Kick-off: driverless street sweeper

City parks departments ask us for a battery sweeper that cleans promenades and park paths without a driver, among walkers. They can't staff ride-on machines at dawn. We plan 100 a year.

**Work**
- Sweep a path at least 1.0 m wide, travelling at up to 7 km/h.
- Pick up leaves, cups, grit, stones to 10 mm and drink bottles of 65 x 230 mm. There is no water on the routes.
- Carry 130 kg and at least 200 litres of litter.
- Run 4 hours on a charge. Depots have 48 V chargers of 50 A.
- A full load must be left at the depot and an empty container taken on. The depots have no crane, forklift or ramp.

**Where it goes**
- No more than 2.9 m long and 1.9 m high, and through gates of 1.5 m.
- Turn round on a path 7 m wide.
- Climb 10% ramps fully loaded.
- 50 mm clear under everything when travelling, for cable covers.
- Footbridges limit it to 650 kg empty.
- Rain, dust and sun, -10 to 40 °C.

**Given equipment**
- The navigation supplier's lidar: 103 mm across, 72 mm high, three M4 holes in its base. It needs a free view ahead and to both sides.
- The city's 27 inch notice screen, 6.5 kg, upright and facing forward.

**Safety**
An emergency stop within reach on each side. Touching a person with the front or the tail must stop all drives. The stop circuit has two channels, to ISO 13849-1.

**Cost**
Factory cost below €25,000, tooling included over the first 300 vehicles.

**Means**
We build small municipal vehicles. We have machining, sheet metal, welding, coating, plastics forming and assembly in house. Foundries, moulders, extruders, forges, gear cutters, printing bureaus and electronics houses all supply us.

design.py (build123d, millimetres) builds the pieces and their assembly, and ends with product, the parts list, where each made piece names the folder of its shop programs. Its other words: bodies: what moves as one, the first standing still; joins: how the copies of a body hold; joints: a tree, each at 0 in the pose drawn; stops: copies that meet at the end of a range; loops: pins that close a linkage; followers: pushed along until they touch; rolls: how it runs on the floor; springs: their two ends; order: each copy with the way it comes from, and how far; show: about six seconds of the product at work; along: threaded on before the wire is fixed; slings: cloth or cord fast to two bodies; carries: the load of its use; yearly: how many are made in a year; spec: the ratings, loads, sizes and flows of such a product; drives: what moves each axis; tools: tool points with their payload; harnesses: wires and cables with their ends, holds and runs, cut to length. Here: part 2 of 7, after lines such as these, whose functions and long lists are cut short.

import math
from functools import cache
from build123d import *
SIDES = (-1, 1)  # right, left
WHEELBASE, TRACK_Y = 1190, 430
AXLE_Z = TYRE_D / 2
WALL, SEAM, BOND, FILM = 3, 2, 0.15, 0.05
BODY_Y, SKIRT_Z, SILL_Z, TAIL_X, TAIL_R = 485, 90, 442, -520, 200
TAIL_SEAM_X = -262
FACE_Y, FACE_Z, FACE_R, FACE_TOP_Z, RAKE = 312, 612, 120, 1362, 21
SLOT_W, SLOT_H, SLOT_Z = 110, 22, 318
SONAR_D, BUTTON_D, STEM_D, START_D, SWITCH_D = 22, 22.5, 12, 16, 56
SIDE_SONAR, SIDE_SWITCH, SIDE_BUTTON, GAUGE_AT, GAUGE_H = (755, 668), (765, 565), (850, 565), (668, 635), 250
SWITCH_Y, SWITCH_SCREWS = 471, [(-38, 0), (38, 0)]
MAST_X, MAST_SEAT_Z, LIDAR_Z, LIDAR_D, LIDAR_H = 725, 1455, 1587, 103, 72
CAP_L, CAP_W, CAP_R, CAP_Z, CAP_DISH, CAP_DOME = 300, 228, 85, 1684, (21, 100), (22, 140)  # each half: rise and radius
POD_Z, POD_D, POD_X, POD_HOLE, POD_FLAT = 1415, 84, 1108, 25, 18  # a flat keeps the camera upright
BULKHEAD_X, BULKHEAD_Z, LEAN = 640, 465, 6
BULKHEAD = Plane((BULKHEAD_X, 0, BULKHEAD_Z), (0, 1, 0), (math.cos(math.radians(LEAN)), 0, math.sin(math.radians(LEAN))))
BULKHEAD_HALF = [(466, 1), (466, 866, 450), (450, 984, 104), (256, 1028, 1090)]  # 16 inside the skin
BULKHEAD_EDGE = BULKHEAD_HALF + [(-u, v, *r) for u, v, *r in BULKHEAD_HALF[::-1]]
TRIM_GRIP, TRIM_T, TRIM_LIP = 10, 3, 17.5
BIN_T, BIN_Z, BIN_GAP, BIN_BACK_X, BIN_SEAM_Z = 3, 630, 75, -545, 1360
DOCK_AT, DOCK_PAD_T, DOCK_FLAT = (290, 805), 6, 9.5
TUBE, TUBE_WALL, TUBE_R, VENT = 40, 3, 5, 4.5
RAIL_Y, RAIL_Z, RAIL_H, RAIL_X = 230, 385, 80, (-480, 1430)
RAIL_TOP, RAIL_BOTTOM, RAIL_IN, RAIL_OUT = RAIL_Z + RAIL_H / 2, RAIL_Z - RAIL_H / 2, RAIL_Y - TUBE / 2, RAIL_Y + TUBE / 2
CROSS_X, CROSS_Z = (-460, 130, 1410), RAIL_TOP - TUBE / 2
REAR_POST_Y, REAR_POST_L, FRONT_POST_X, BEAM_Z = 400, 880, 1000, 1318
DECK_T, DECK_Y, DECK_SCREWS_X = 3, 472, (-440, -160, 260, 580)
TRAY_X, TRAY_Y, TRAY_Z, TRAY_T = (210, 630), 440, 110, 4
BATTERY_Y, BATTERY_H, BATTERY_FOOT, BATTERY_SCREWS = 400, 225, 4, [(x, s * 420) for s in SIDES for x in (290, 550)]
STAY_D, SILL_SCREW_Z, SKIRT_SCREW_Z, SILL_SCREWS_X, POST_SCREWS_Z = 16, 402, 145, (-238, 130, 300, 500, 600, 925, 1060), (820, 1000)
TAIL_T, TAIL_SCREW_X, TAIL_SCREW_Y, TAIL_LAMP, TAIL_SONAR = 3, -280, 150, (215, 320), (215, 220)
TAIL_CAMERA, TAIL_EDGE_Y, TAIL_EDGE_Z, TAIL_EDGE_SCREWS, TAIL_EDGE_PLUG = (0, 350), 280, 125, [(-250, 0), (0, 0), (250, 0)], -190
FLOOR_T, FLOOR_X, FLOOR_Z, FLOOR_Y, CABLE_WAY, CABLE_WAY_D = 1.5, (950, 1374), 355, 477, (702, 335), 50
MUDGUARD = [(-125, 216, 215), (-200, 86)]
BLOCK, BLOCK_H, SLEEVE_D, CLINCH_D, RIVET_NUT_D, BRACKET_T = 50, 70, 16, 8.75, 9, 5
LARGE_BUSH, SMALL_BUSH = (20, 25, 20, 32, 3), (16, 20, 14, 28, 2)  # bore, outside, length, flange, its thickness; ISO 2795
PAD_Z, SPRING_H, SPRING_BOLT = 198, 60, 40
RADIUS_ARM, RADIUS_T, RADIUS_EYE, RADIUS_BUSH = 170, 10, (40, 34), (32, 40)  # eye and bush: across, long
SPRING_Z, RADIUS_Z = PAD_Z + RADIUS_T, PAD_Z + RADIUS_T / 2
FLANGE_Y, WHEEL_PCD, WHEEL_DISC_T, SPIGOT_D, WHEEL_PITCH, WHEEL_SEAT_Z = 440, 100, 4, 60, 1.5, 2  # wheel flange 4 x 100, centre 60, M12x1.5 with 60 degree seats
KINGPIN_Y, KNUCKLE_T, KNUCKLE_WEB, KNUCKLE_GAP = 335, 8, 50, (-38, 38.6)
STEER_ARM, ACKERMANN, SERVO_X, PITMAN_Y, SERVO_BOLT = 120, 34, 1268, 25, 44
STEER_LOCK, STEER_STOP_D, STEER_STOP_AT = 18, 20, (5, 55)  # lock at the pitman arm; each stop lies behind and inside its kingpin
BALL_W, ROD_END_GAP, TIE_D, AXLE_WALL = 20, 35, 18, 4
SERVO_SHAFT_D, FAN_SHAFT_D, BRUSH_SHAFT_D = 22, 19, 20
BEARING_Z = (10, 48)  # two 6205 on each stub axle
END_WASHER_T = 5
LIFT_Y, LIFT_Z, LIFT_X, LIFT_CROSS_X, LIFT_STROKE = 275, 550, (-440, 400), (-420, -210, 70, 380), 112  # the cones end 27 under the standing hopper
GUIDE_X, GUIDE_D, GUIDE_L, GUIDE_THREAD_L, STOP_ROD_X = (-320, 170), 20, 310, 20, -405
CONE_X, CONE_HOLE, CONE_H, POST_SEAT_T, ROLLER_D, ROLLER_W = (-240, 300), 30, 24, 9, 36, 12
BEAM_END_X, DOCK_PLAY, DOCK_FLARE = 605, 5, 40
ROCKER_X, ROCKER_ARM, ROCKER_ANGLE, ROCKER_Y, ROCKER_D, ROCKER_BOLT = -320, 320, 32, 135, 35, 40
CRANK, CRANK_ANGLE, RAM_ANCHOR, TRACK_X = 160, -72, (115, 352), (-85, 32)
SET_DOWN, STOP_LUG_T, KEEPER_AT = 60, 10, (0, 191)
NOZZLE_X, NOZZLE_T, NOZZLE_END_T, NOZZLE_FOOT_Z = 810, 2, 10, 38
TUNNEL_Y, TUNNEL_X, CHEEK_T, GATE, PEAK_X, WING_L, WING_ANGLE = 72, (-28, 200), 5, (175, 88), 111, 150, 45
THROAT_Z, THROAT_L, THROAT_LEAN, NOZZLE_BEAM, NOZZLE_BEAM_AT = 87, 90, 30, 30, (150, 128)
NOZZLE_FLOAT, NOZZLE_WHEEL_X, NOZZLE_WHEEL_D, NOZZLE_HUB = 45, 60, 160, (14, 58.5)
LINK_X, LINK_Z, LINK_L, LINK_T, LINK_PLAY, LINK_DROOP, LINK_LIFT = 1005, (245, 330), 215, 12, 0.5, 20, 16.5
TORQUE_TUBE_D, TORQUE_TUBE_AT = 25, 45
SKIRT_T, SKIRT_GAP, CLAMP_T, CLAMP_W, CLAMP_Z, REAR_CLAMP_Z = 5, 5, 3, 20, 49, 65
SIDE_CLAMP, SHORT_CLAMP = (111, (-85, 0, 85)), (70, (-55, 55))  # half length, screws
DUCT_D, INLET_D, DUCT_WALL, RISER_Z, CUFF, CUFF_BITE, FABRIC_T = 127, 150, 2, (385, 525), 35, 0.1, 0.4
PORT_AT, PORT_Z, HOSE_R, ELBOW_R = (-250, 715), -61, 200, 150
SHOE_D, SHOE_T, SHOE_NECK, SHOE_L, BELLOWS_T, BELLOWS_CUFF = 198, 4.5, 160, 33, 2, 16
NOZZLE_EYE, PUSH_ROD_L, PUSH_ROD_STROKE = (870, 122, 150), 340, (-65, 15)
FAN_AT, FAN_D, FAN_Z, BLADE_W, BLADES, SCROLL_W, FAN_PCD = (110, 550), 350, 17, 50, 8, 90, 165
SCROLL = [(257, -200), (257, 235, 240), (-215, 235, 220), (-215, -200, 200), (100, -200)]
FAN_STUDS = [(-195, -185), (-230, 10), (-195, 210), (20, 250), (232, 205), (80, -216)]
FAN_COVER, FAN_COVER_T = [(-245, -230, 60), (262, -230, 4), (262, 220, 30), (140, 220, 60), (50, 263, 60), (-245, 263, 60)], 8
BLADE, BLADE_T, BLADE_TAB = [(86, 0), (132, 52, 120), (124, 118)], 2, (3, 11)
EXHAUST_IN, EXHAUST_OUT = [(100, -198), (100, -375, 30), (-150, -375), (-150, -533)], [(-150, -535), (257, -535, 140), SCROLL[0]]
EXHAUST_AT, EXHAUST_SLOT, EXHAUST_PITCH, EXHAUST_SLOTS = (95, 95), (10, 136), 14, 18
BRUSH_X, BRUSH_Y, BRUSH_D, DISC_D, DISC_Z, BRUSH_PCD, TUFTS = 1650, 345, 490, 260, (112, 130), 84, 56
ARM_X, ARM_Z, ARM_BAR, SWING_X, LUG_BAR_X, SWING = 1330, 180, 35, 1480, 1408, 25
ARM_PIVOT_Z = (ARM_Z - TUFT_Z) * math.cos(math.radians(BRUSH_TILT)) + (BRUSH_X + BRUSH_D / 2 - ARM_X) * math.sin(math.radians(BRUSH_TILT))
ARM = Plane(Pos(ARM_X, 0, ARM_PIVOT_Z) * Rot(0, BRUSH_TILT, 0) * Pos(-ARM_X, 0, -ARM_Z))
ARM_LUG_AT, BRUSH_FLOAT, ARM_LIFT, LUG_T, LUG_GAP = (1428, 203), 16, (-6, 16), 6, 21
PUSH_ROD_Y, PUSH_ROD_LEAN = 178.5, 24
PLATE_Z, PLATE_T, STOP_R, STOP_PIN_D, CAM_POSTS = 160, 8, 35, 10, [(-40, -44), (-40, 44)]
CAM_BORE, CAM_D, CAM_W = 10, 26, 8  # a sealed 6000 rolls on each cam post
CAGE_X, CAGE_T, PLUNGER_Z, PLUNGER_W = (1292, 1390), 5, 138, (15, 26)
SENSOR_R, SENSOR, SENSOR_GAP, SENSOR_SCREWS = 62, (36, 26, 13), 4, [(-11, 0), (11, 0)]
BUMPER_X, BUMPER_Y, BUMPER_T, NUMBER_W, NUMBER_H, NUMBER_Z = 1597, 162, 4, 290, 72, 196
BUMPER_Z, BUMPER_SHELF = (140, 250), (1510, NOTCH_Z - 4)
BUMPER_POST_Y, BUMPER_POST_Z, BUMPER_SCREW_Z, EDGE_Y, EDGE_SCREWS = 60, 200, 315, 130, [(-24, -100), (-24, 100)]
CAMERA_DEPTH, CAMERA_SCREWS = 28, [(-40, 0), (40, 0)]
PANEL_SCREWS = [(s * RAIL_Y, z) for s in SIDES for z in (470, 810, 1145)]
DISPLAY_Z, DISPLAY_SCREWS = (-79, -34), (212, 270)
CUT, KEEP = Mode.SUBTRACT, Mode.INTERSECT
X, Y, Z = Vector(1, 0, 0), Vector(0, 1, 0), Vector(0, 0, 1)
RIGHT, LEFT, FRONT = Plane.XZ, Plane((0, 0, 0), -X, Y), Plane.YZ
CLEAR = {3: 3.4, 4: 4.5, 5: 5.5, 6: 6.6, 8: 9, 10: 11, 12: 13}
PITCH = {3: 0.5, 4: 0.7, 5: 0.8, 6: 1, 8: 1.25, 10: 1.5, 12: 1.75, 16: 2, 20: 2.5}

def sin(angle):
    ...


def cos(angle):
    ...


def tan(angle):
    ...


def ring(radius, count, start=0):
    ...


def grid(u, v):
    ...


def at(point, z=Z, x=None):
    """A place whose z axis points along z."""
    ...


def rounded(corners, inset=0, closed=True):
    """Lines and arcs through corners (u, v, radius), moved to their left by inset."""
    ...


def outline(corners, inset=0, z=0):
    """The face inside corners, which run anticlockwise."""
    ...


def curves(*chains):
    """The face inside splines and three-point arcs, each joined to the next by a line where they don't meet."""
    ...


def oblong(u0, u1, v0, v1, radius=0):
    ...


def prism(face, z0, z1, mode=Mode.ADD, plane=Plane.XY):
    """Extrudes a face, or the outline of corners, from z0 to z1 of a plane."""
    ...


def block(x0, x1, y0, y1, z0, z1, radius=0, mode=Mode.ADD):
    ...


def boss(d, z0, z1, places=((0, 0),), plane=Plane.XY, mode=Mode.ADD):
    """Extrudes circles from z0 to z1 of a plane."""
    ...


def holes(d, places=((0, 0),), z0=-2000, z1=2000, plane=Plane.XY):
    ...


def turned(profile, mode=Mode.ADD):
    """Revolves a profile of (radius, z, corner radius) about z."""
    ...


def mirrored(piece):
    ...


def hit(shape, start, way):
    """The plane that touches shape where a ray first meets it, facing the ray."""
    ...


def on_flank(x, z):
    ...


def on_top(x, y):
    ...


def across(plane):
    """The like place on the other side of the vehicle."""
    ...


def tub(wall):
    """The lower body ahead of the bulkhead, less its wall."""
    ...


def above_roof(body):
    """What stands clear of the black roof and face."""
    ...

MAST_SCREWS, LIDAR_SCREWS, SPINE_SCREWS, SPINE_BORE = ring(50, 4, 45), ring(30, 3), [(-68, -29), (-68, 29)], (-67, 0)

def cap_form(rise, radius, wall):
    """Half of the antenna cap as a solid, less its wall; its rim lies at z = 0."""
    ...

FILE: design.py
def cap_shell(rise, radius):
    add(cap_form(rise, radius, 0))
    split(bisect_by=Plane.XY)
    add(cap_form(rise, radius, WALL), mode=CUT)


def make_cap_dish():
    with BuildPart() as part:
        cap_shell(*CAP_DISH)
        holes(12, [SPINE_BORE])
        holes(CLEAR[5], SPINE_SCREWS)
    return part.part


def make_cap_dome():
    with BuildPart() as part:
        cap_shell(*CAP_DOME)
    return part.part


def make_pod():
    with BuildPart() as barrel:
        boss(POD_D, 892, POD_X, [(0, POD_Z)], FRONT)
        prism(oblong(960, POD_X - 12, FACE_TOP_Z + 4, POD_Z, 4), -30, 30, plane=RIGHT)
        fillet(barrel.faces().sort_by(Axis.X)[-1].edges(), 10)
        holes(POD_D - 8, [(0, POD_Z)], 900, POD_X - 10, FRONT)
        boss(47, POD_X - 45, POD_X - 8, [(0, POD_Z)], FRONT)
    with BuildPart() as part:
        add(above_roof(barrel.part))
        holes(60, [(0, POD_Z)], POD_X - 6, POD_X, FRONT)
        holes(40.2, [(0, POD_Z)], POD_X - 42, POD_X, FRONT)
        block(POD_X - 42, POD_X - 12, -12, 12, POD_Z + POD_FLAT + 0.1, POD_Z + 21)
        holes(28, [(0, POD_Z)], 900, POD_X, FRONT)
    return part.part


# ======================================================================== Stock shapes


def sawn(z0, z1, mitre):
    """Keeps what lies between a mitred start and a square end."""
    if mitre:
        split(bisect_by=Plane((0, 0, z0), z_dir=(-sin(mitre), 0, cos(mitre))))
    else:
        split(bisect_by=Plane.XY.offset(z0))
    split(bisect_by=Plane.XY.offset(z1), keep=Keep.BOTTOM)


def tube(z0, z1, w=TUBE, h=TUBE, wall=TUBE_WALL, mitre=0):
    with BuildSketch(Plane.XY.offset(z0 - 20)) as section:
        RectangleRounded(w, h, TUBE_R)
        RectangleRounded(w - 2 * wall, h - 2 * wall, TUBE_R - wall, mode=CUT)
    extrude(section.sketch, z1 - z0 + 40)
    sawn(z0, z1, mitre)


def cross_tube(half):
    with BuildPart() as part:
        tube(-half, half)
        holes(VENT, z0=0, z1=TUBE, plane=Plane.YZ)
    return part.part


def pipe(d, wall, z0, z1):
    with BuildPart() as part:
        boss(d, z0, z1)
        holes(d - 2 * wall)
    return part.part


def folded(path, t, z0, z1, radius=None, plane=Plane.XY):
    """A bent strip whose metal lies to the left of path; a corner may have a rolled radius of its own."""
    corners = [path[0]]
    for a, b, c in zip(path, path[1:], path[2:]):
        left = (b[0] - a[0]) * (c[1] - b[1]) > (b[1] - a[1]) * (c[0] - b[0])
        corners.append(b if len(b) > 2 else (*b, (radius or t + t // 3) + t * left))
    near, far = (rounded([*corners, path[-1]], inset, closed=False) for inset in (0, t))
    prism(Face(Wire([*near, Edge.make_line(near[-1] @ 1, far[-1] @ 1), *far, Edge.make_line(near[0] @ 0, far[0] @ 0)])), z0, z1, plane=plane)


def lever(length, r0, r1):
    """The outline round two circles on the x axis."""
    side = Vector(r0 - r1, math.sqrt(length ** 2 - (r0 - r1) ** 2)) / length
    a, b = side * r0, X * length + side * r1
    c, d = Vector(b.X, -b.Y), Vector(a.X, -a.Y)
    return Face(Wire([Edge.make_three_point_arc(a, X * -r0, d), Edge.make_line(d, c), Edge.make_three_point_arc(c, X * (length + r1), b), Edge.make_line(b, a)]))


def slot(length, width, start, angle):
    """Cuts a slot that runs from start at an angle to the x axis."""
    prism(lever(length, width / 2, width / 2).rotate(Axis.Z, angle).translate(start), -50, 50, CUT)


def keyed_hole(seat):
    """Takes a stem of 22 with a flat."""
    r, flat = BUTTON_D / 2, DOCK_FLAT + 0.2
    edge = math.sqrt(r * r - flat * flat)
    prism(curves([(flat, edge), (-r, 0), (flat, -edge)]), -10, 1, CUT, Plane(seat))


def steps(z, *lengths, edge=0.5):
    """The profile of a stepped shaft from z: (diameter, up to z) for each step, with its ends and shoulders chamfered."""
    profile, sizes = [(0, z)], [0, *(d for d, _ in lengths), 0]
    for before, (d, end), after in zip(sizes, lengths, sizes[2:]):
        profile += [(d / 2 - edge, z), (d / 2, z + edge)] if before < d - 5 * edge else [(d / 2, z)]
        profile += [(d / 2, end - edge), (d / 2 - edge, end)] if after < d - 5 * edge else [(d / 2, end)]
        z = end
    return profile + [(0, z)]


def bore(d, z0, z1, edge=0.5):
    """A through bore with a lead-in at each end."""
    turned([(0, z0), (d / 2 + edge, z0), (d / 2, z0 + edge), (d / 2, z1 - edge), (d / 2 + edge, z1), (0, z1)], CUT)


KEY_W, KEY_H = 6, 2.8  # DIN 6885
CLIPS = {10: (8, 16, 1), 16: (12, 23, 1.3)}  # DIN 6799 for each pin: groove, outside, thickness
RUNNING = 0.05  # taken off pins that turn
PIN_GRIPS = {"Lift pin": (16, 24.5), "Arm pin": (16, 52.5), "Link pin": (16, 25.5), "Nozzle pin": (10, 33.5), "Door pin": (10, 15.5)}


def keyway(d):
    block(0, d / 2 + KEY_H, -KEY_W / 2, KEY_W / 2, -500, 500, mode=CUT)


def clip_groove(d, z):
    turned(oblong(CLIPS[d][0] / 2, d, z, z + CLIPS[d][2] + 0.1), CUT)


def clevis_pin(d, grip):
    with BuildPart() as part:
        turned(steps(-4, (d + 5, 0), (d - RUNNING, grip + 5)))
        clip_groove(d, grip)
    return part.part


def make_lift_pin():
    return clevis_pin(*PIN_GRIPS["Lift pin"])


def make_arm_pin():
    return clevis_pin(*PIN_GRIPS["Arm pin"])


def make_link_pin():
    return clevis_pin(*PIN_GRIPS["Link pin"])


def make_nozzle_pin():
    return clevis_pin(*PIN_GRIPS["Nozzle pin"])


def make_door_pin():
    return clevis_pin(*PIN_GRIPS["Door pin"])


def tie_slots(name):
    """Two slots for each cable tie on a sheet piece."""
    for spot in (spot for key, (host, *spot) in TIES.items() if host == f"{name}-1" and key not in MOUNTED):
        for s in SIDES:
            prism(oblong(-6, 6, s * 9 - 3, s * 9 + 3, 2), -10, 1, CUT, Plane(PLACES[name][0].inverse() * at(*spot)))


def stay(length, mitre=0, thread=5):
    """A round bar that is welded to the frame and tapped for a panel's screw."""
    with BuildPart() as part:
        boss(STAY_D, -length - 20, 1)
        sawn(-length, 0, mitre)
        holes(thread, z0=-14, z1=0)
    return part.part


# ======================================================================== Chassis and tower


def make_rail():
    with BuildPart() as part:
        tube(*RAIL_X, h=RAIL_H)
        holes(SLEEVE_D, [(0, ROCKER_X + s * ROCKER_BOLT) for s in SIDES], plane=Plane.YZ)
        holes(RIVET_NUT_D, [(x, 0) for x in DECK_SCREWS_X], 0, RAIL_H, Plane.ZX)
    return part.part


def make_crush_sleeve():
    return pipe(SLEEVE_D, 2.5, -TUBE, 0)


def make_crossmember():
    return cross_tube(RAIL_IN)


def make_front_crossmember():
    with BuildPart() as part:
        tube(-RAIL_IN, RAIL_IN)
        holes(RIVET_NUT_D, [(0, s * BUMPER_POST_Y) for s in SIDES], 0, TUBE, Plane.YZ)
    return part.part


def make_bumper_post():
    with BuildPart() as part:
        tube(BUMPER_POST_Z, CROSS_Z - TUBE / 2)
        holes(RIVET_NUT_D, [(0, BUMPER_SCREW_Z)], 0, TUBE, Plane.YZ)
    return part.part


def make_outrigger():
    return cross_tube(REAR_POST_Y + TUBE / 2 + 10)


def make_rear_post():
    with BuildPart() as part:
        tube(0, REAR_POST_L, mitre=-LEAN)
    return part.part


def post_x(z):
    """The middle of the rear posts at a height."""
    return BULKHEAD_X + TUBE / 2 / cos(LEAN) - (z - BULKHEAD_Z) * tan(LEAN)


def make_head_bar():
    return cross_tube(REAR_POST_Y - TUBE / 2)


def make_keeper_bar():
    """The lift brings the hopper's beams up under it, so that the hopper can't leave its cones."""
    return cross_tube(REAR_POST_Y + TUBE / 2)


def make_front_post():
    with BuildPart() as part:
        tube(RAIL_TOP, BEAM_Z + TUBE / 2)
        holes(RIVET_NUT_D, [(0, z) for y, z in PANEL_SCREWS if y > 0], 0, TUBE, Plane.YZ)
    return part.part


def make_roof_beam():
    with BuildPart() as part:
        tube(post_x(BEAM_Z) + TUBE / 2 / cos(LEAN), FRONT_POST_X - TUBE / 2, mitre=-LEAN)
        holes(VENT, [(0, 880)], -TUBE, 0, Plane.YZ)
    return part.part


def make_bulkhead():
    with BuildPart() as part:
        prism(BULKHEAD_EDGE, -2, 0)
        holes(DUCT_D + 0.4, [PORT_AT])
        holes(INLET_D + 0.4, [FAN_AT])
        holes(CLEAR[5], unit_holes(BULKHEAD))
        keyed_hole(Pos(*DOCK_AT))
        with BuildSketch():
            with Locations(EXHAUST_AT), GridLocations(EXHAUST_PITCH, 0, EXHAUST_SLOTS, 1):
                RectangleRounded(*EXHAUST_SLOT, 4)
        extrude(amount=-2, mode=CUT)
    return part.part


def make_bulkhead_seal():
    """Shuts the electrics' bay against rain from astern. Its lip folds over on sides, flanks and roof band, and is drawn only as far as the fold"""
    with BuildPart() as part:
        prism(outline(BULKHEAD_EDGE, -TRIM_T), -2 - TRIM_T, TRIM_T)
        prism(outline(BULKHEAD_EDGE, -TRIM_LIP), -2 - TRIM_T, -2)
        prism(outline(BULKHEAD_EDGE, TRIM_GRIP), -2 - TRIM_T, TRIM_T, CUT)
        prism(BULKHEAD_EDGE, -2, 0, CUT)
        block(-BODY_Y, BODY_Y, -TRIM_LIP, BULKHEAD_HALF[0][1] + TRIM_GRIP, -2 - TRIM_T, TRIM_T, mode=CUT)
    return part.part


def make_switch_bracket():
    """Holds the isolator or the charging socket in the side's opening, well away from the hopper lift."""
    post, back = post_x(SIDE_SWITCH[1]) - SIDE_SWITCH[0], REAR_POST_Y + TUBE / 2 + 3 - SWITCH_Y
    with BuildPart() as part:
        folded([(50, 0), (-56, 0), (-72, back), (post - 10, back)], 3, -38, 38, plane=RIGHT)
        holes(SWITCH_D + 1)
        holes(CLEAR[5], SWITCH_SCREWS)
    return part.part


def make_mast_bracket():
    foot = BEAM_Z + TUBE / 2
    with BuildPart() as part:
        folded([(-RAIL_OUT + 5, foot), (-RAIL_IN, foot), (-90, MAST_SEAT_Z - 3), (90, MAST_SEAT_Z - 3), (RAIL_IN, foot), (RAIL_OUT - 5, foot)], 3, -65, 65, plane=Plane.YZ)
        holes(70)
        holes(CLEAR[5], MAST_SCREWS)
        tie_slots("Mast bracket")
    return part.part


def make_battery_tray():
    x0, x1 = TRAY_X
    with BuildPart() as part:
        folded([(x0, RAIL_BOTTOM), (x0, TRAY_Z - TRAY_T), (x1, TRAY_Z - TRAY_T), (x1, RAIL_BOTTOM)], TRAY_T, -TRAY_Y, TRAY_Y, plane=RIGHT)
        for y0, y1 in ((-400, -270), (-180, 180), (270, 400)):
            prism(oblong(y0, y1, 160, 315, 20), 0, 1000, CUT, FRONT)
        holes(CLEAR[8], BATTERY_SCREWS, 0, TRAY_Z)
    return part.part


def make_tray_gusset():
    """Braces the tray's front wall against the rail; the radius hangers brace its rear wall."""
    with BuildPart() as part:
        prism([(0, 0), (0, TRAY_Z + 10 - RAIL_BOTTOM), (15, TRAY_Z + 10 - RAIL_BOTTOM), (160, -12), (160, 0)], -3, 3)
    return part.part


def make_skirt_bracket():
    reach, rise = BODY_Y - WALL - BATTERY_SCREWS[-1][1], SKIRT_SCREW_Z - TRAY_Z - BATTERY_FOOT
    with BuildPart() as part:
        folded([(-15, 0), (reach, 0), (reach, rise + 14)], BRACKET_T, -15, 15, plane=RIGHT)
        holes(CLEAR[8])
        holes(5, [(0, rise)], plane=Plane.YZ)
    return part.part


def make_spring_seat():
    top = RAIL_BOTTOM - SPRING_Z - SPRING_H
    with BuildPart() as part:
        folded([(-75, top), (-75, 0), (75, 0), (75, top)], 5, -25, 25, plane=RIGHT)
        holes(CLEAR[10], [(s * SPRING_BOLT, 0) for s in SIDES])
    return part.part


def make_bush_block():
    """Carries two flanged bushes, for a kingpin or a guide post."""
    with BuildPart() as part:
        Box(BLOCK, BLOCK, BLOCK_H)
        holes(LARGE_BUSH[1])
    return part.part


def make_mudguard():
    half = (FLOOR_Y - RAIL_OUT) / 2
    with BuildPart() as part:
        folded([(100, MUDGUARD[0][1]), *MUDGUARD], FLOOR_T, -half, half, plane=RIGHT)
    return part.part


@cache
def make_left_wheel_house():
    """Covers the front wheel from the rail out to the skin, with a notch for the brush arm's hanger and cables."""
    notch, front = ARM_X - WHEELBASE - 34, 170
    with BuildPart() as part:
        folded([(front, MUDGUARD[0][1]), *MUDGUARD], FLOOR_T, -FLOOR_Y, -RAIL_OUT, plane=RIGHT)
        prism([(-300, RAIL_OUT), (notch, RAIL_OUT), (notch, RAIL_OUT + 50, 10), (front, RAIL_OUT + 50, 10), (front, FLOOR_Y - 60, 10), (50, FLOOR_Y, 400), (-300, FLOOR_Y)], 0, 300, KEEP)
    return part.part


def make_right_wheel_house():
    return mirrored(make_left_wheel_house())


def make_sill_tray():
    """Closes the electrics' bay from below, between rail and side. The battery's cables pass the right one's hole; the left one's is a drain."""
    with BuildPart() as part:
        block(TRAY_X[1], WHEELBASE - 122, RAIL_OUT - 14, FLOOR_Y, -FLOOR_T / 2, FLOOR_T / 2, 3)
        holes(CABLE_WAY_D, [CABLE_WAY])
    return part.part


def make_undertray():
    """Closes the bay between the rails, ahead of the bridge. Its turned-up ends keep the brushes' spray out, and let cables over."""
    (back, front), hanger = FLOOR_X, WHEELBASE - TRAY_X[0]
    with BuildPart() as part:
        folded([(back, FLOOR_Z + 28), (back, FLOOR_Z), (front, FLOOR_Z), (front, FLOOR_Z + 55)], FLOOR_T, -RAIL_IN, RAIL_IN, 2, RIGHT)
        block(SERVO_X - 64, SERVO_X + 36, -36, 36, 0, RAIL_TOP, 6, CUT)
        for s in SIDES:
            block(hanger - 3, hanger + 98, *sorted((s * (RAIL_IN - RADIUS_T - 1), s * RAIL_OUT)), 0, RAIL_TOP, 2, CUT)
            block(ARM_X - 42, front, *sorted((s * (RAIL_IN - 7), s * RAIL_OUT)), 0, RAIL_TOP, 2, CUT)
            block(ARM_X - 8, front + 20, *sorted((s * (PUSH_ROD_Y - 54), s * RAIL_OUT)), 0, RAIL_TOP, 8, CUT)
    return part.part


def make_deck():
    with BuildPart() as part:
        prism([(TAIL_X + 8, -DECK_Y, TAIL_R - 10), (BULKHEAD_X - 2, -DECK_Y), (BULKHEAD_X - 2, DECK_Y), (TAIL_X + 8, DECK_Y, TAIL_R - 10)], 0, DECK_T)
        for s in SIDES:
            block(ROCKER_X, -15, s * ROCKER_Y - 9, s * ROCKER_Y + 9, 0, DECK_T, 4, CUT)
            block(TRACK_X[0] - 5, TRACK_X[1] + 5, *sorted((s * (ROLLER_Y - 28), s * (ROLLER_Y + 18))), 0, DECK_T, 4, CUT)
            holes(32, [(x, s * LIFT_Y) for x in CONE_X])
            holes(CLEAR[6], [(x, s * RAIL_Y) for x in DECK_SCREWS_X])
            holes(GUIDE_D + 4, [(x, s * LIFT_Y) for x in GUIDE_X])
            holes(13.5, [(STOP_ROD_X, s * LIFT_Y)])
        tie_slots("Deck")
    return part.part


def make_tail_panel():
    with BuildPart() as part:
        folded([(TAIL_SEAM_X - SEAM, BODY_Y), (TAIL_X, BODY_Y, TAIL_R), (TAIL_X, -BODY_Y, TAIL_R), (TAIL_SEAM_X - SEAM, -BODY_Y)], TAIL_T, SKIRT_Z + 10, SILL_Z - 6)
        holes(CLEAR[5], [(TAIL_SCREW_X, SILL_SCREW_Z)], plane=RIGHT)
        holes(CLEAR[5], [(s * TAIL_SCREW_Y, SILL_SCREW_Z) for s in SIDES], plane=FRONT)
        holes(SONAR_D, [(s * y, z) for s in SIDES for y, z in (TAIL_LAMP, TAIL_SONAR)] + [TAIL_CAMERA], plane=FRONT)
        holes(CLEAR[5], [(y, TAIL_EDGE_Z) for y, _ in TAIL_EDGE_SCREWS], plane=FRONT)
        holes(14, [(-TAIL_EDGE_PLUG, TAIL_EDGE_Z)], plane=FRONT)
    return part.part


def make_bumper():
    with BuildPart() as part:
        folded([(BUMPER_X - 35, BUMPER_Z[0]), *((BUMPER_X, z) for z in BUMPER_Z), BUMPER_SHELF, (RAIL_X[1] + BUMPER_T, BUMPER_SHELF[1]), (RAIL_X[1] + BUMPER_T, RAIL_TOP - 4)], BUMPER_T, -280, 280, plane=RIGHT)
        half = [(1400, 90), (1448, 90), (1448, 275), (1476, 275), (1500, BUMPER_Y), (1650, BUMPER_Y)]
        prism([(x, -y) for x, y in half] + half[::-1], 0, 500, KEEP)
        holes(CLEAR[6], BUMPER_SCREWS, plane=FRONT)
        holes(4, NUMBER_SCREWS, plane=FRONT)
        holes(5, [(BUMPER_X + x, y) for x, y in EDGE_SCREWS], 0, NUMBER_Z)
    return part.part


def make_bumper_rib():
    """Takes a push on the bumper straight into a post."""
    (low, top), back = BUMPER_Z, RAIL_X[1] - BUMPER_T
    with BuildPart() as part:
        prism(outline([(back, BUMPER_POST_Z), (BUMPER_X - 35, low), (BUMPER_X, low, 16), (BUMPER_X, top, 16), (*BUMPER_SHELF, 30), (back, BUMPER_SHELF[1])], BUMPER_T), -BUMPER_T / 2, BUMPER_T / 2)
    return part.part


def make_camera_bracket():
    foot = BUMPER_SHELF[1] - SLOT_Z
    with BuildPart() as part:
        folded([(foot, -25), (foot, 0), (16, 0)][::-1], 3, -50, 50, plane=FRONT)
        holes(CLEAR[4], CAMERA_SCREWS)
        block(-12, 12, -8, 8, -3, 0, 3, CUT)
    return part.part


NUMBER_SCREWS = [(s * (NUMBER_W / 2 - 12), NUMBER_Z) for s in SIDES]
BUMPER_SCREWS = [(s * BUMPER_POST_Y, z) for z in (CROSS_Z, BUMPER_SCREW_Z) for s in SIDES]


def make_number_plate():
    with BuildPart() as part:
        block(-NUMBER_W / 2, NUMBER_W / 2, NUMBER_Z - NUMBER_H / 2, NUMBER_Z + NUMBER_H / 2, 0, 2, 6)
        holes(CLEAR[4], NUMBER_SCREWS)
    return part.part


def side_screws():
    return [(x, SILL_SCREW_Z) for x in SILL_SCREWS_X] + [(post_x(z), z) for z in POST_SCREWS_Z] + [(x, SKIRT_SCREW_Z) for x, y in BATTERY_SCREWS if y > 0]


@cache
def slanted_stays():
    """For each stay behind a curved panel on the right: its seat on the panel, and the face of the frame that it stands on."""
    outside = Plane((0, -RAIL_OUT, 0), z_dir=-Y)
    return {
        "Low flank stay": (on_flank(1040, 740), outside),
        "High flank stay": (on_flank(1034, 1130), outside),
        "Rear flank stay": (on_flank(586, 1330), Plane((0, -REAR_POST_Y - TUBE / 2, 0), z_dir=-Y)),
        "Bonnet stay": (on_top(1440, -248), Plane.XY.offset(RAIL_TOP)),
        "Nose stay": (hit(tub(0), (2000, -165, 392), -X), Plane.YZ.offset(RAIL_X[1])),
        "Cheek stay": (hit(tub(0), (1338, -900, 398), Y), outside),
    }


def stay_place(seat, face):
    """Place, length and mitre of the stay between the two."""
    end, way = seat.origin - seat.z_dir * (WALL + BOND), seat.z_dir
    lean = way.dot(face.z_dir)
    return at(end, way, face.z_dir), (end - face.origin).dot(face.z_dir) / lean, -math.degrees(math.acos(lean))


def slanted_stay(name):
    return stay(*stay_place(*slanted_stays()[name])[1:])


def stay_seats(*names):
    return [seat for name in names for seat in (slanted_stays()[name][0], across(slanted_stays()[name][0]))]


def flank_screws():
    return stay_seats("Low flank stay", "High flank stay", "Rear flank stay")[::2]


def bonnet_screws():
    return stay_seats("Bonnet stay")


def nose_screws():
    return stay_seats("Nose stay", "Cheek stay")


def make_low_flank_stay():
    return slanted_stay("Low flank stay")


def make_high_flank_stay():
    return slanted_stay("High flank stay")


def make_rear_flank_stay():
    return slanted_stay("Rear flank stay")


def make_bonnet_stay():
    return slanted_stay("Bonnet stay")


def make_nose_stay():
    return slanted_stay("Nose stay")


def make_cheek_stay():
    return slanted_stay("Cheek stay")


def make_sill_stay():
    return stay(BODY_Y - WALL - RAIL_OUT)


def make_post_stay():
    return stay(BODY_Y - WALL - REAR_POST_Y - TUBE / 2)


def make_tail_stay():
    return stay(RAIL_X[0] - TAIL_X - TAIL_T)


def display_carrier(leg):
    back = DISPLAY_Z[0]
    with BuildPart() as part:
        folded([(RAIL_OUT + 3, back - leg), (RAIL_OUT + 3, back), (-RAIL_OUT - 3, back), (-RAIL_OUT - 3, back - leg)], 3, -15, 15, plane=RIGHT)
        holes(CLINCH_D, [(s * DISPLAY_SCREWS[0], 0) for s in SIDES])
    return part.part


def make_upper_carrier():
    return display_carrier(85)


def make_lower_carrier():
    return display_carrier(290)


# ======================================================================== Front axle and steering

ARM_PLATE_Z = AXLE_Z + KNUCKLE_GAP[0]  # top of the steering arms
TIE_X, TIE_Y = WHEELBASE - STEER_ARM, KINGPIN_Y - ACKERMANN
TIE_L = TIE_Y - PITMAN_Y - 2 * ROD_END_GAP
STUB_Y = KINGPIN_Y + KNUCKLE_WEB
SERVO_SHOULDER_Z = PAD_Z - 12


def make_axle_beam():
    with BuildPart() as part:
        tube(BLOCK / 2 - KINGPIN_Y, KINGPIN_Y - BLOCK / 2, BLOCK, BLOCK, AXLE_WALL)
        holes(VENT, z0=-BLOCK, z1=0, plane=Plane.YZ)
    return part.part


def make_axle_pad():
    with BuildPart() as part:
        block(-60, 60, -25, 25, -8, 0, 6)
        holes(CLEAR[10], [(s * SPRING_BOLT, 0) for s in SIDES])
    return part.part


def make_radius_arm():
    """Bolted between axle and spring, it takes the drive, brake and kerb forces and the axle's torque into the frame."""
    (d, w), root = RADIUS_EYE, 60
    half = [(-root, -25, 6), (root, -25), (RADIUS_ARM - 45, -w / 2), (RADIUS_ARM - d / 2, -w / 2)]
    with BuildPart() as part:
        prism(half + [(x, -y, *r) for x, y, *r in half[::-1]], 0, RADIUS_T)
        holes(CLEAR[10], [(s * SPRING_BOLT, 0) for s in SIDES])
    return part.part


def make_radius_eye():
    d, w = RADIUS_EYE
    with BuildPart() as part:
        turned(steps(-w / 2, (d, w / 2)))
        bore(RADIUS_BUSH[0], -w / 2, w / 2)
    return part.part


def make_radius_hanger():
    """The front pair also carries the nozzle's links, and is welded in with two rods through their holes."""
    top = RAIL_Z - 5 - RADIUS_Z
    with BuildPart() as part:
        prism([(-22, -22, 20), (TRAY_X[0] - RADIUS_ARM, -22, 6), (TRAY_X[0] - RADIUS_ARM, top, 6), (-55, top, 6)], -RADIUS_T / 2, RADIUS_T / 2)
        holes(12.2)
        holes(16, [(WHEELBASE - RADIUS_ARM - x, z - RADIUS_Z) for x, z in LINK_PIVOTS])
    return part.part


def make_servo_plate():
    with BuildPart() as part:
        block(WHEELBASE - SERVO_X - 18, 62, -62, 62, -8, 0, 10)
        holes(70.4)
        holes(8, grid(SERVO_BOLT, SERVO_BOLT))
    return part.part


def make_steering_stop():
    """Under the axle beam. The inner wheel's steering arm meets it at full lock, well before arm and tie rod come into line"""
    with BuildPart() as part:
        boss(STEER_STOP_D, KNUCKLE_GAP[0] - KNUCKLE_T, -BLOCK / 2)
    return part.part


@cache
def make_left_knuckle():
    low, high = KNUCKLE_GAP[0] - KNUCKLE_T, KNUCKLE_GAP[1] + KNUCKLE_T
    with BuildPart() as part:
        folded([(-24, low), (KNUCKLE_WEB, low), (KNUCKLE_WEB, high), (-24, high)], KNUCKLE_T, -30, 30, 15, Plane.YZ)
        arm = lever(math.hypot(STEER_ARM, ACKERMANN), 20, 17).rotate(Axis.Z, 180 + math.degrees(math.atan2(ACKERMANN, STEER_ARM)))
        prism(arm, low, KNUCKLE_GAP[0])
        holes(20)
        holes(12.2, [(-STEER_ARM, -ACKERMANN)])
        holes(25, z0=0, z1=100, plane=Plane.ZX)
    return part.part


def make_right_knuckle():
    return mirrored(make_left_knuckle())


KINGPIN_GRIP = KNUCKLE_GAP[1] - KNUCKLE_GAP[0] + 2 * KNUCKLE_T


def thread_end(d, z0, z1):
    """The relief behind a thread and the chamfer at its start."""
    root = d / 2 - 0.7 * PITCH[d]
    turned(oblong(root, d / 2 + 0.1, z0, z0 + 4), CUT)
    turned([(root, z1), (d / 2 + 1, z1 - d / 2 - 1 + root), (d / 2 + 1, z1)], CUT)


def make_kingpin():
    with BuildPart() as part:
        turned(steps(-6, (29, 0), (19.98, KINGPIN_GRIP), (16, KINGPIN_GRIP + 26)))
        thread_end(16, KINGPIN_GRIP, KINGPIN_GRIP + 26)
    return part.part


def make_stub_axle():
    shoulder = BEARING_Z[1] + 14
    with BuildPart() as part:
        turned(steps(1 - KNUCKLE_T, (24.9, 0), (33, BEARING_Z[0]), (25, shoulder), (16, shoulder + 27)))
        thread_end(16, shoulder + 1, shoulder + 27)
    return part.part


def make_bearing_spacer():
    with BuildPart() as part:
        turned(steps(BEARING_Z[0] + 15, (32, BEARING_Z[1])))
        bore(25.3, BEARING_Z[0] + 15, BEARING_Z[1])
    return part.part


def make_hub_washer():
    return pipe(33, 8.25, 0, END_WASHER_T)


def make_shaft_washer():
    return pipe(32, 11.5, 0, END_WASHER_T)


def make_wheel_hub():
    face, (inner, outer), seat = FLANGE_Y - STUB_Y, BEARING_Z, 51.98 / 2  # 52 N7, for two 6205
    with BuildPart() as part:
        turned(steps(inner, (68, face - 12), (128, face), (SPIGOT_D, outer + 15)))
        turned([(0, inner), (26.5, inner), (seat, inner + 0.5), (seat, inner + 15), (23, inner + 15), (23, outer), (seat, outer), (seat, outer + 14.5), (26.5, outer + 15), (0, outer + 15)], CUT)
        holes(12, ring(WHEEL_PCD / 2, 4, 45))
    return part.part


def make_pitman_arm():
    tip = TIE_X - SERVO_X
    with BuildPart() as part:
        half = [(32, 32, 28), (tip + 50, 18, 20), (tip + 14, PITMAN_Y + 18, 14), (tip - 18, PITMAN_Y + 18, 16)]
        prism(half + [(x, -y, r) for x, y, r in half[::-1]], -KNUCKLE_T, 0)
        holes(CLEAR[8])
        holes(12.2, [(tip, s * PITMAN_Y) for s in SIDES])
    return part.part


def make_pitman_hub():
    with BuildPart() as part:
        turned(steps(0, (44, SERVO_SHOULDER_Z - ARM_PLATE_Z)))
        bore(SERVO_SHAFT_D, 0, SERVO_SHOULDER_Z - ARM_PLATE_Z)
        keyway(SERVO_SHAFT_D)
    return part.part


def make_tie_rod():
    with BuildPart() as part:
        boss(TIE_D, 0, TIE_L)
        holes(12, z0=0, z1=26)
        holes(12, z0=TIE_L - 26, z1=TIE_L)
    return part.part


# ======================================================================== Hopper lift

ROLLER = Vector(ROCKER_X + ROCKER_ARM * cos(ROCKER_ANGLE), 0, RAIL_Z + ROCKER_ARM * sin(ROCKER_ANGLE))
CRANK_EYE = Vector(ROCKER_X + CRANK * cos(CRANK_ANGLE), 0, RAIL_Z + CRANK * sin(CRANK_ANGLE))
RAM_EYE = Vector(RAM_ANCHOR[0], 0, RAM_ANCHOR[1])
DECK_Z, ROLLER_Y = RAIL_TOP + DECK_T, ROCKER_Y + 5.2 + SMALL_BUSH[4] + ROLLER_W / 2

def make_rocker_shaft():
    shoulder = RAIL_IN - 20 - LARGE_BUSH[4] - 0.5
    with BuildPart() as part:
        turned(steps(-shoulder - 21, (19.98, -shoulder), (ROCKER_D, shoulder), (19.98, shoulder + 21)))
    return part.part


def rocker_lever(length, root, tip):
    with BuildPart() as part:
        prism(lever(length, root, tip), -5, 5)
        holes(ROCKER_D + 0.3)
        holes(16, [(length, 0)])
    return part.part


def make_rocker_arm():
    return rocker_lever(ROCKER_ARM, 31, 19)


def make_rocker_crank():
    return rocker_lever(CRANK, 37, 21)


def make_rocker_bearing():
    with BuildPart() as part:
        Box(60, 20, 110)
        holes(LARGE_BUSH[1], plane=Plane.ZX)
        holes(10, [(s * ROCKER_BOLT, 0) for s in SIDES], plane=Plane.ZX)
    return part.part


def make_ram_lug():
    top = CROSS_Z - TUBE / 2 - RAM_ANCHOR[1]
    with BuildPart() as part:
        prism([(-20, -20, 18), (20, -20, 18), (32, top), (-2, top), (-20, 12, 18)], -5, 5)
        holes(16)
    return part.part


def make_lift_beam():
    with BuildPart() as part:
        tube(*LIFT_X)
        holes(SLEEVE_D, [(x, 0) for x in GUIDE_X], 0, TUBE, Plane.ZX)
        holes(CLEAR[8], [(x, 0) for x in GUIDE_X], -TUBE, 0, Plane.ZX)
        holes(12, [(x, 0) for x in CONE_X], plane=Plane.ZX)
    return part.part


def make_cross_tube():
    return cross_tube(LIFT_Y - TUBE / 2)


def make_track_plate():
    back, front, top = LIFT_CROSS_X[1] + TUBE / 2, LIFT_CROSS_X[2] - TUBE / 2, LIFT_Z + TUBE - 2
    with BuildPart() as part:
        prism([(back, LIFT_Z, 3), (TRACK_X[0], LIFT_Z, 8), *((x, LIFT_Z - 24, 14) for x in TRACK_X), (TRACK_X[1], LIFT_Z, 8), (front, LIFT_Z, 3), (front, top, 3), (back, top, 3)], -5, 5)
        slot(54, ROLLER_D + 0.3, (ROLLER.X - 6, ROLLER.Z), 0)
    return part.part


def make_roller():
    with BuildPart() as part:
        turned(steps(-ROLLER_W / 2, (ROLLER_D, ROLLER_W / 2)))
        bore(SMALL_BUSH[1], -ROLLER_W / 2, ROLLER_W / 2)
    return part.part


def make_post_seat():
    """The four seats are faced in one plane once the lift frame is welded."""
    with BuildPart() as part:
        block(-25, 25, -15, 15, -POST_SEAT_T, 0, 3)
        holes(CLEAR[8])
    return part.part


def make_guide_post():
    with BuildPart() as part:
        turned(steps(-GUIDE_L, (GUIDE_D, 0), edge=1))
        holes(8, z0=-GUIDE_THREAD_L, z1=0)
    return part.part


def make_cone():
    """Bolted through the lift beam, along z. Its point finds the hopper beam's hole from 13 off."""
    r = CONE_HOLE / 2 - 0.5
    with BuildPart() as part:
        turned([(0, -CONE_H), (1.5, -CONE_H), (r, -4), (r, 0), (5.95, 0), (5.95, TUBE), (6, TUBE), (6, TUBE + 20), (0, TUBE + 20)])
        thread_end(12, TUBE, TUBE + 20)
    return part.part


def make_dock_stop():
    """The vehicle backs under the standing hopper until the hopper's beams meet these."""
    back = BULKHEAD_X - 2 / cos(LEAN) - (BIN_Z - TUBE / 2 - SET_DOWN - BULKHEAD_Z) * tan(LEAN)
    with BuildPart() as part:
        tube(-back, -BEAM_END_X - 2, mitre=LEAN)
    return part.part


STOP_ROD_L = LIFT_Z - RAIL_TOP + STOP_LUG_T + 20


def make_stop_rod():
    with BuildPart() as part:
        turned(steps(-STOP_ROD_L, (12, 0)))
    return part.part


def make_stop_lug():
    """Under the deck; it takes both stops of the lift into the rail."""
    with BuildPart() as part:
        prism([(RAIL_OUT - LIFT_Y, -20), (20, -20, 8), (20, 20, 8), (RAIL_OUT - LIFT_Y, 20)], -STOP_LUG_T, 0)
        holes(13.5)
    return part.part


def make_stop_collar():
    return pipe(20, 3.5, DECK_Z + LIFT_STROKE - LIFT_Z, 0)


# ======================================================================== Nozzle, ducts and fan

BRIDGE_T = 5
THROAT = Plane(at((THROAT_L * sin(THROAT_LEAN), 0, THROAT_Z), (-sin(THROAT_LEAN), 0, cos(THROAT_LEAN))))
ELBOW_Z = THROAT.offset(THROAT_L).origin.Z
LINK_Y = RAIL_IN - RADIUS_T - LINK_PLAY - SMALL_BUSH[4] - LINK_T / 2
LINK_PIVOTS = [(LINK_X, z) for z in LINK_Z]
LINK_ENDS = [(x - LINK_L * cos(LINK_DROOP), z - LINK_L * sin(LINK_DROOP)) for x, z in LINK_PIVOTS]


def make_nozzle_hood():
    """The tunnel's roof. It rises behind the gate and the throat leans back from it, so that a bottle of 65 by 230 can turn up into the hose."""
    back = TUNNEL_X[0] + NOZZLE_T
    slope = [(x, THROAT_Z + (x - THROAT.origin.X) * tan(THROAT_LEAN)) for x in (PEAK_X, back)]
    with BuildPart() as part:
        folded([GATE, *slope, (back, REAR_CLAMP_Z + CLAMP_W / 2)], NOZZLE_T, -TUNNEL_Y, TUNNEL_Y, plane=RIGHT)
        holes(DUCT_D - 2 * DUCT_WALL, z0=-NOZZLE_T, z1=0, plane=THROAT)
        holes(CLEAR[5], [(y, REAR_CLAMP_Z) for y in SHORT_CLAMP[1]], TUNNEL_X[0], back, FRONT)
    return part.part


@cache
def make_left_cheek():
    """A wall of the tunnel; its wing gathers the row that the brushes leave. Only rubber and wheels reach lower."""
    (back, bend), (x, z), half = TUNNEL_X, NOZZLE_BEAM_AT, NOZZLE_BEAM / 2
    tip, top = (bend + WING_L * cos(WING_ANGLE), TUNNEL_Y + WING_L * sin(WING_ANGLE)), 2 * CLAMP_Z - NOZZLE_FOOT_Z
    with BuildPart() as part:
        folded([(back, TUNNEL_Y), (bend, TUNNEL_Y), tip], CHEEK_T, NOZZLE_FOOT_Z, z + 7)
        prism([(back, 0), (400, 0), (400, top), (bend - 18, top, 10), (bend - 18, z + 7, 8), (PEAK_X - 6, z + 7), (back, REAR_CLAMP_Z + CLAMP_W / 2)], -200, 0, KEEP, RIGHT)
        block(x - half - 0.15, x + half + 0.15, 0, 200, z - half, z + half, mode=CUT)
        holes(5, [(back + SIDE_CLAMP[0] + u, CLAMP_Z) for u in SIDE_CLAMP[1]], plane=RIGHT)
        holes(5, [(u, CLAMP_Z) for u in SHORT_CLAMP[1]], -CHEEK_T, 0, wing(1))
    return part.part


def make_right_cheek():
    return mirrored(make_left_cheek())


def wing(side):
    """The front of a cheek's wing, with its origin on the road under the middle of the skirt."""
    along = Vector(cos(WING_ANGLE), side * sin(WING_ANGLE))
    return Plane(Vector(TUNNEL_X[1], side * TUNNEL_Y) + along * (WING_L - SHORT_CLAMP[0] - 4), along * side, along.cross(Z) * side)


def make_nozzle_beam():
    with BuildPart() as part:
        tube(NOZZLE_END_T - RAIL_IN, RAIL_IN - NOZZLE_END_T, NOZZLE_BEAM, NOZZLE_BEAM)
        holes(VENT, z0=-NOZZLE_BEAM, z1=0, plane=Plane.ZX)
    return part.part


def make_nozzle_end():
    (x, z), axle, pins = NOZZLE_BEAM_AT, (NOZZLE_WHEEL_X, NOZZLE_WHEEL_D / 2), [(u - NOZZLE_X, v) for u, v in LINK_ENDS]
    (u, low), (_, high) = pins
    with BuildPart() as part:
        prism([(axle[0] - 10, axle[1] - 26, 20), (x + 21, z - 21, 6), (x + 21, z + 21, 6), (u + 45, z + 21, 30), (u + 17, high + 19, 18), (u - 19, high + 19, 18), (u - 19, low - 10, 30)], -NOZZLE_END_T / 2, NOZZLE_END_T / 2)
        holes(16, [axle, *pins])
    return part.part


def nozzle_link(*tube_at):
    """The nozzle trails on two pairs of these. They slope down to it, so that whatever holds it back also lifts it."""
    with BuildPart() as part:
        prism(lever(LINK_L, 19, 19), -LINK_T / 2, LINK_T / 2)
        holes(SMALL_BUSH[1], [(0, 0), (LINK_L, 0)])
        for u in tube_at:
            holes(12, [(u, 0)])  # vents the torque tube
    return part.part


def make_upper_link():
    return nozzle_link()


def make_lower_link():
    return nozzle_link(TORQUE_TUBE_AT)


def make_torque_tube():
    """Joins the lower links, so that one push rod lifts the nozzle level."""
    return pipe(TORQUE_TUBE_D, 3, LINK_T / 2 - LINK_Y, LINK_Y - LINK_T / 2)


def make_nozzle_axle():
    with BuildPart() as part:
        turned(steps(1 - NOZZLE_END_T, (15.8, 0), (22, NOZZLE_HUB[0]), (16 - RUNNING, NOZZLE_HUB[1] + 5)))
        clip_groove(16, NOZZLE_HUB[1])
    return part.part


def strip(half, z0, z1, t, screws):
    with BuildPart() as part:
        block(-half, half, z0, z1, 0, t, 3)
        holes(CLEAR[5], [(u, 0) for u in screws])
    return part.part


def make_rear_skirt():
    return strip(TUNNEL_Y + CHEEK_T + SKIRT_T, SKIRT_GAP - REAR_CLAMP_Z, CLAMP_W / 2, SKIRT_T, SHORT_CLAMP[1])


def make_side_skirt():
    return strip(SIDE_CLAMP[0], SKIRT_GAP - CLAMP_Z, CLAMP_W / 2, SKIRT_T, SIDE_CLAMP[1])


def make_wing_skirt():
    return strip(SHORT_CLAMP[0], SKIRT_GAP - CLAMP_Z, CLAMP_W / 2, SKIRT_T, SHORT_CLAMP[1])


def make_side_clamp():
    return strip(SIDE_CLAMP[0], -CLAMP_W / 2, CLAMP_W / 2, CLAMP_T, SIDE_CLAMP[1])


def make_short_clamp():
    return strip(SHORT_CLAMP[0], -CLAMP_W / 2, CLAMP_W / 2, CLAMP_T, SHORT_CLAMP[1])


def make_nozzle_spigot():
    """Two of these, mitre to mitre, make the throat and the upright stub for the hose."""
    with BuildPart() as part:
        add(pipe(DUCT_D, DUCT_WALL, -20, THROAT_L + 1))
        sawn(0, THROAT_L, THROAT_LEAN / 2)
    return part.part


def make_riser():
    return pipe(DUCT_D, DUCT_WALL, *RISER_Z)


def make_nozzle_lug():
    """With the push rod run out, the nozzle rides on its wheels, from 15 below the road's level to 30 above."""
    x, z = NOZZLE_X + NOZZLE_BEAM_AT[0] - NOZZLE_BEAM / 2 - NOZZLE_EYE[0], NOZZLE_BEAM_AT[1] - NOZZLE_EYE[2]
    with BuildPart() as part:
        prism([(-14, -NOZZLE_FLOAT - 14, 12), (14, -NOZZLE_FLOAT - 14, 12), (x, z - 10), (x, z + 10), (14, 14, 12), (-14, 14, 12)], -LUG_T / 2, LUG_T / 2)
        slot(NOZZLE_FLOAT, 10.2, (0, 0), -90)
    return part.part


def make_gallows():
    foot = RAIL_TOP + BRIDGE_T - NOZZLE_EYE[2] - PUSH_ROD_L
    with BuildPart() as part:
        prism([(-14, -13, 10), (28, -13, 4), (28, foot), (62, foot), (62, 15, 20), (-14, 15, 10)], -3, 3)
        holes(10.2)
    return part.part


def make_bridge():
    x, y = NOZZLE_EYE[0] - NOZZLE_X, NOZZLE_EYE[1]
    with BuildPart() as part:
        block(-110, 135, -RAIL_Y - 8, RAIL_Y + 8, 0, BRIDGE_T, 8)
        holes(DUCT_D + 0.4)
        block(x - 96, x + 23, y - 24, y + 24, 0, BRIDGE_T, 4, CUT)
        tie_slots("Bridge")
    return part.part


def make_hose_port():
    return pipe(DUCT_D, DUCT_WALL, PORT_Z, 80)


def make_fan_inlet():
    return pipe(INLET_D, DUCT_WALL, PORT_Z, FAN_Z + 1)


def make_fan_guard():
    """Keeps fingers out of the inlet while the hopper is off."""
    with BuildPart() as part:
        boss(INLET_D, PORT_Z - 2, PORT_Z)
        for v in range(-55, 56, 11):
            half = round(math.sqrt((INLET_D / 2 - 4) ** 2 - (abs(v) + 3) ** 2))
            block(-half, half, v - 4, v + 4, PORT_Z - 2, PORT_Z, 3, CUT)
    return part.part


def make_port_collar():
    """Round the hose port, so that it takes the same shoe and bellows as the fan's inlet."""
    return pipe(INLET_D, DUCT_WALL, PORT_Z, -2)


def make_port_shoe():
    """Slides and rocks on its port, and lies flat on the bin round the hole. The rising bin slides on this hard face, not on rubber."""
    r, bore_r, draft = SHOE_D / 2, INLET_D / 2 + 1.5, 0.4
    with BuildPart() as part:
        turned([(bore_r + draft, 0, 1.5), (r - 8, 0), (r, SHOE_T - 2), (r, SHOE_T), (SHOE_NECK / 2 + draft, SHOE_T, 1.5), (SHOE_NECK / 2, SHOE_L), (bore_r, SHOE_L)])
    return part.part


def make_scroll():
    with BuildPart() as part:
        folded(SCROLL, 2, 0, SCROLL_W)
    return part.part


def make_inner_duct_wall():
    with BuildPart() as part:
        folded(EXHAUST_IN, 2, 0, SCROLL_W)
    return part.part


def make_outer_duct_wall():
    with BuildPart() as part:
        folded(EXHAUST_OUT, 2, 0, SCROLL_W)
    return part.part


def make_duct_lid():
    top = FAN_COVER[0][1] - 0.3
    with BuildPart() as part:
        prism([(EXHAUST_IN[0][0], top), EXHAUST_IN[1], (*EXHAUST_IN[2], 4), *EXHAUST_OUT[:2], (SCROLL[0][0], top)], SCROLL_W, SCROLL_W + 2)
    return part.part


def make_fan_stud():
    return stay(SCROLL_W, thread=6)


def make_fan_cover():
    """Carries motor and impeller, stiffly enough that they run below the speed at which they would rock on it."""
    with BuildPart() as part:
        prism(FAN_COVER, 0, FAN_COVER_T)
        holes(80.4)
        holes(CLEAR[6], FAN_STUDS)
        holes(CLEAR[8], ring(FAN_PCD / 2, 4, 45))
    return part.part


def blade_tabs():
    """The middle of the tab on each straight end of a blade."""
    line = rounded(BLADE, BLADE_T / 2, closed=False)
    return [at(edge @ end + edge % end * (way * sum(BLADE_TAB) / 2), Z, edge % end) for edge, end, way in ((line[0], 0, 1), (line[-1], 1, -1))]


def impeller_plate(bore, z0, z1):
    """Its holes place the blades by their tabs, and are welded shut."""
    with BuildPart() as part:
        add(pipe(FAN_D, (FAN_D - bore) / 2, z0, z1))
        holes(BLADE_TAB[1] - BLADE_TAB[0] + 0.5, [tab.position.rotate(Axis.Z, 360 * k / BLADES) for tab in blade_tabs() for k in range(BLADES)])
    return part.part


def make_fan_shroud():
    return impeller_plate(INLET_D + 5, FAN_Z - 2, FAN_Z)


def make_fan_disc():
    """The welded impeller is balanced in two planes to G6.3; the spots ground off its rims for that are left out"""
    return impeller_plate(40.2, FAN_Z + BLADE_W, FAN_Z + BLADE_W + 3)


def make_fan_blade():
    """Curved backward for a fan that turns clockwise, seen from its motor."""
    with BuildPart() as part:
        folded(BLADE, BLADE_T, FAN_Z, FAN_Z + BLADE_W)
        with Locations(*(tab * Pos(0, 0, FAN_Z + BLADE_W / 2) for tab in blade_tabs())):
            Box(BLADE_TAB[1] - BLADE_TAB[0], BLADE_T, BLADE_W + 4)
    return part.part


FAN_HUB_Z = (49, 86)


def make_fan_hub():
    disc = FAN_Z + BLADE_W + 3
    with BuildPart() as part:
        turned(steps(FAN_HUB_Z[0], (40, disc), (68, FAN_HUB_Z[1])))
        bore(FAN_SHAFT_D, *FAN_HUB_Z)
        keyway(FAN_SHAFT_D)
    return part.part


# ======================================================================== Brush gear

ARM_EYE = ARM.from_local_coords((ARM_LUG_AT[0], 0, ARM_LUG_AT[1]))
HANGER_EYE = ARM_EYE + Vector(-sin(PUSH_ROD_LEAN), 0, cos(PUSH_ROD_LEAN)) * PUSH_ROD_L
SPINDLE = (BRUSH_X - SWING_X, BRUSH_Y - RAIL_Y)
BRUSH_HUB_Z = (122, 150)
SWING_TOP = ARM_Z + ARM_BAR / 2 + SMALL_BUSH[4]
SPRING_WIRE, SPRING_D, SPRING_COILS, SPRING_FREE = 4, 26, 12, 107
SPRING_X, SPRING_L = CAGE_X[0] + CAGE_T, 86
CAM_DROP = PLATE_Z - PLATE_T - PLUNGER_Z - CAM_W / 2  # from the swing plate's underside to the rollers
SENSOR_Z, SENSOR_HOLES = PLATE_Z + 2 * SENSOR[2] + SENSOR_GAP, [(SENSOR_R, v) for v, _ in SENSOR_SCREWS]


def make_outer_hanger():
    with BuildPart() as part:
        prism([(ARM_X - 22, ARM_PIVOT_Z - 22, 20), (ARM_X + 22, ARM_PIVOT_Z - 22, 20), (ARM_X + 45, RAIL_Z + 20), (ARM_X - 30, RAIL_Z + 20)], -3, 3)
        holes(16.2, [(ARM_X, ARM_PIVOT_Z)])
        tie_slots("Outer hanger")
    return part.part


def make_inner_hanger():
    x, z = HANGER_EYE.X, HANGER_EYE.Z
    with BuildPart() as part:
        prism([(ARM_X - 22, ARM_PIVOT_Z - 22, 20), (ARM_X + 22, ARM_PIVOT_Z - 22, 20), (ARM_X + 45, RAIL_Z + 20, 20), (x + 14, z + 20, 18), (x - 22, z + 20, 18), (ARM_X - 35, RAIL_BOTTOM)], -3, 3)
        holes(16.2, [(ARM_X, ARM_PIVOT_Z), (x, z)])
    return part.part
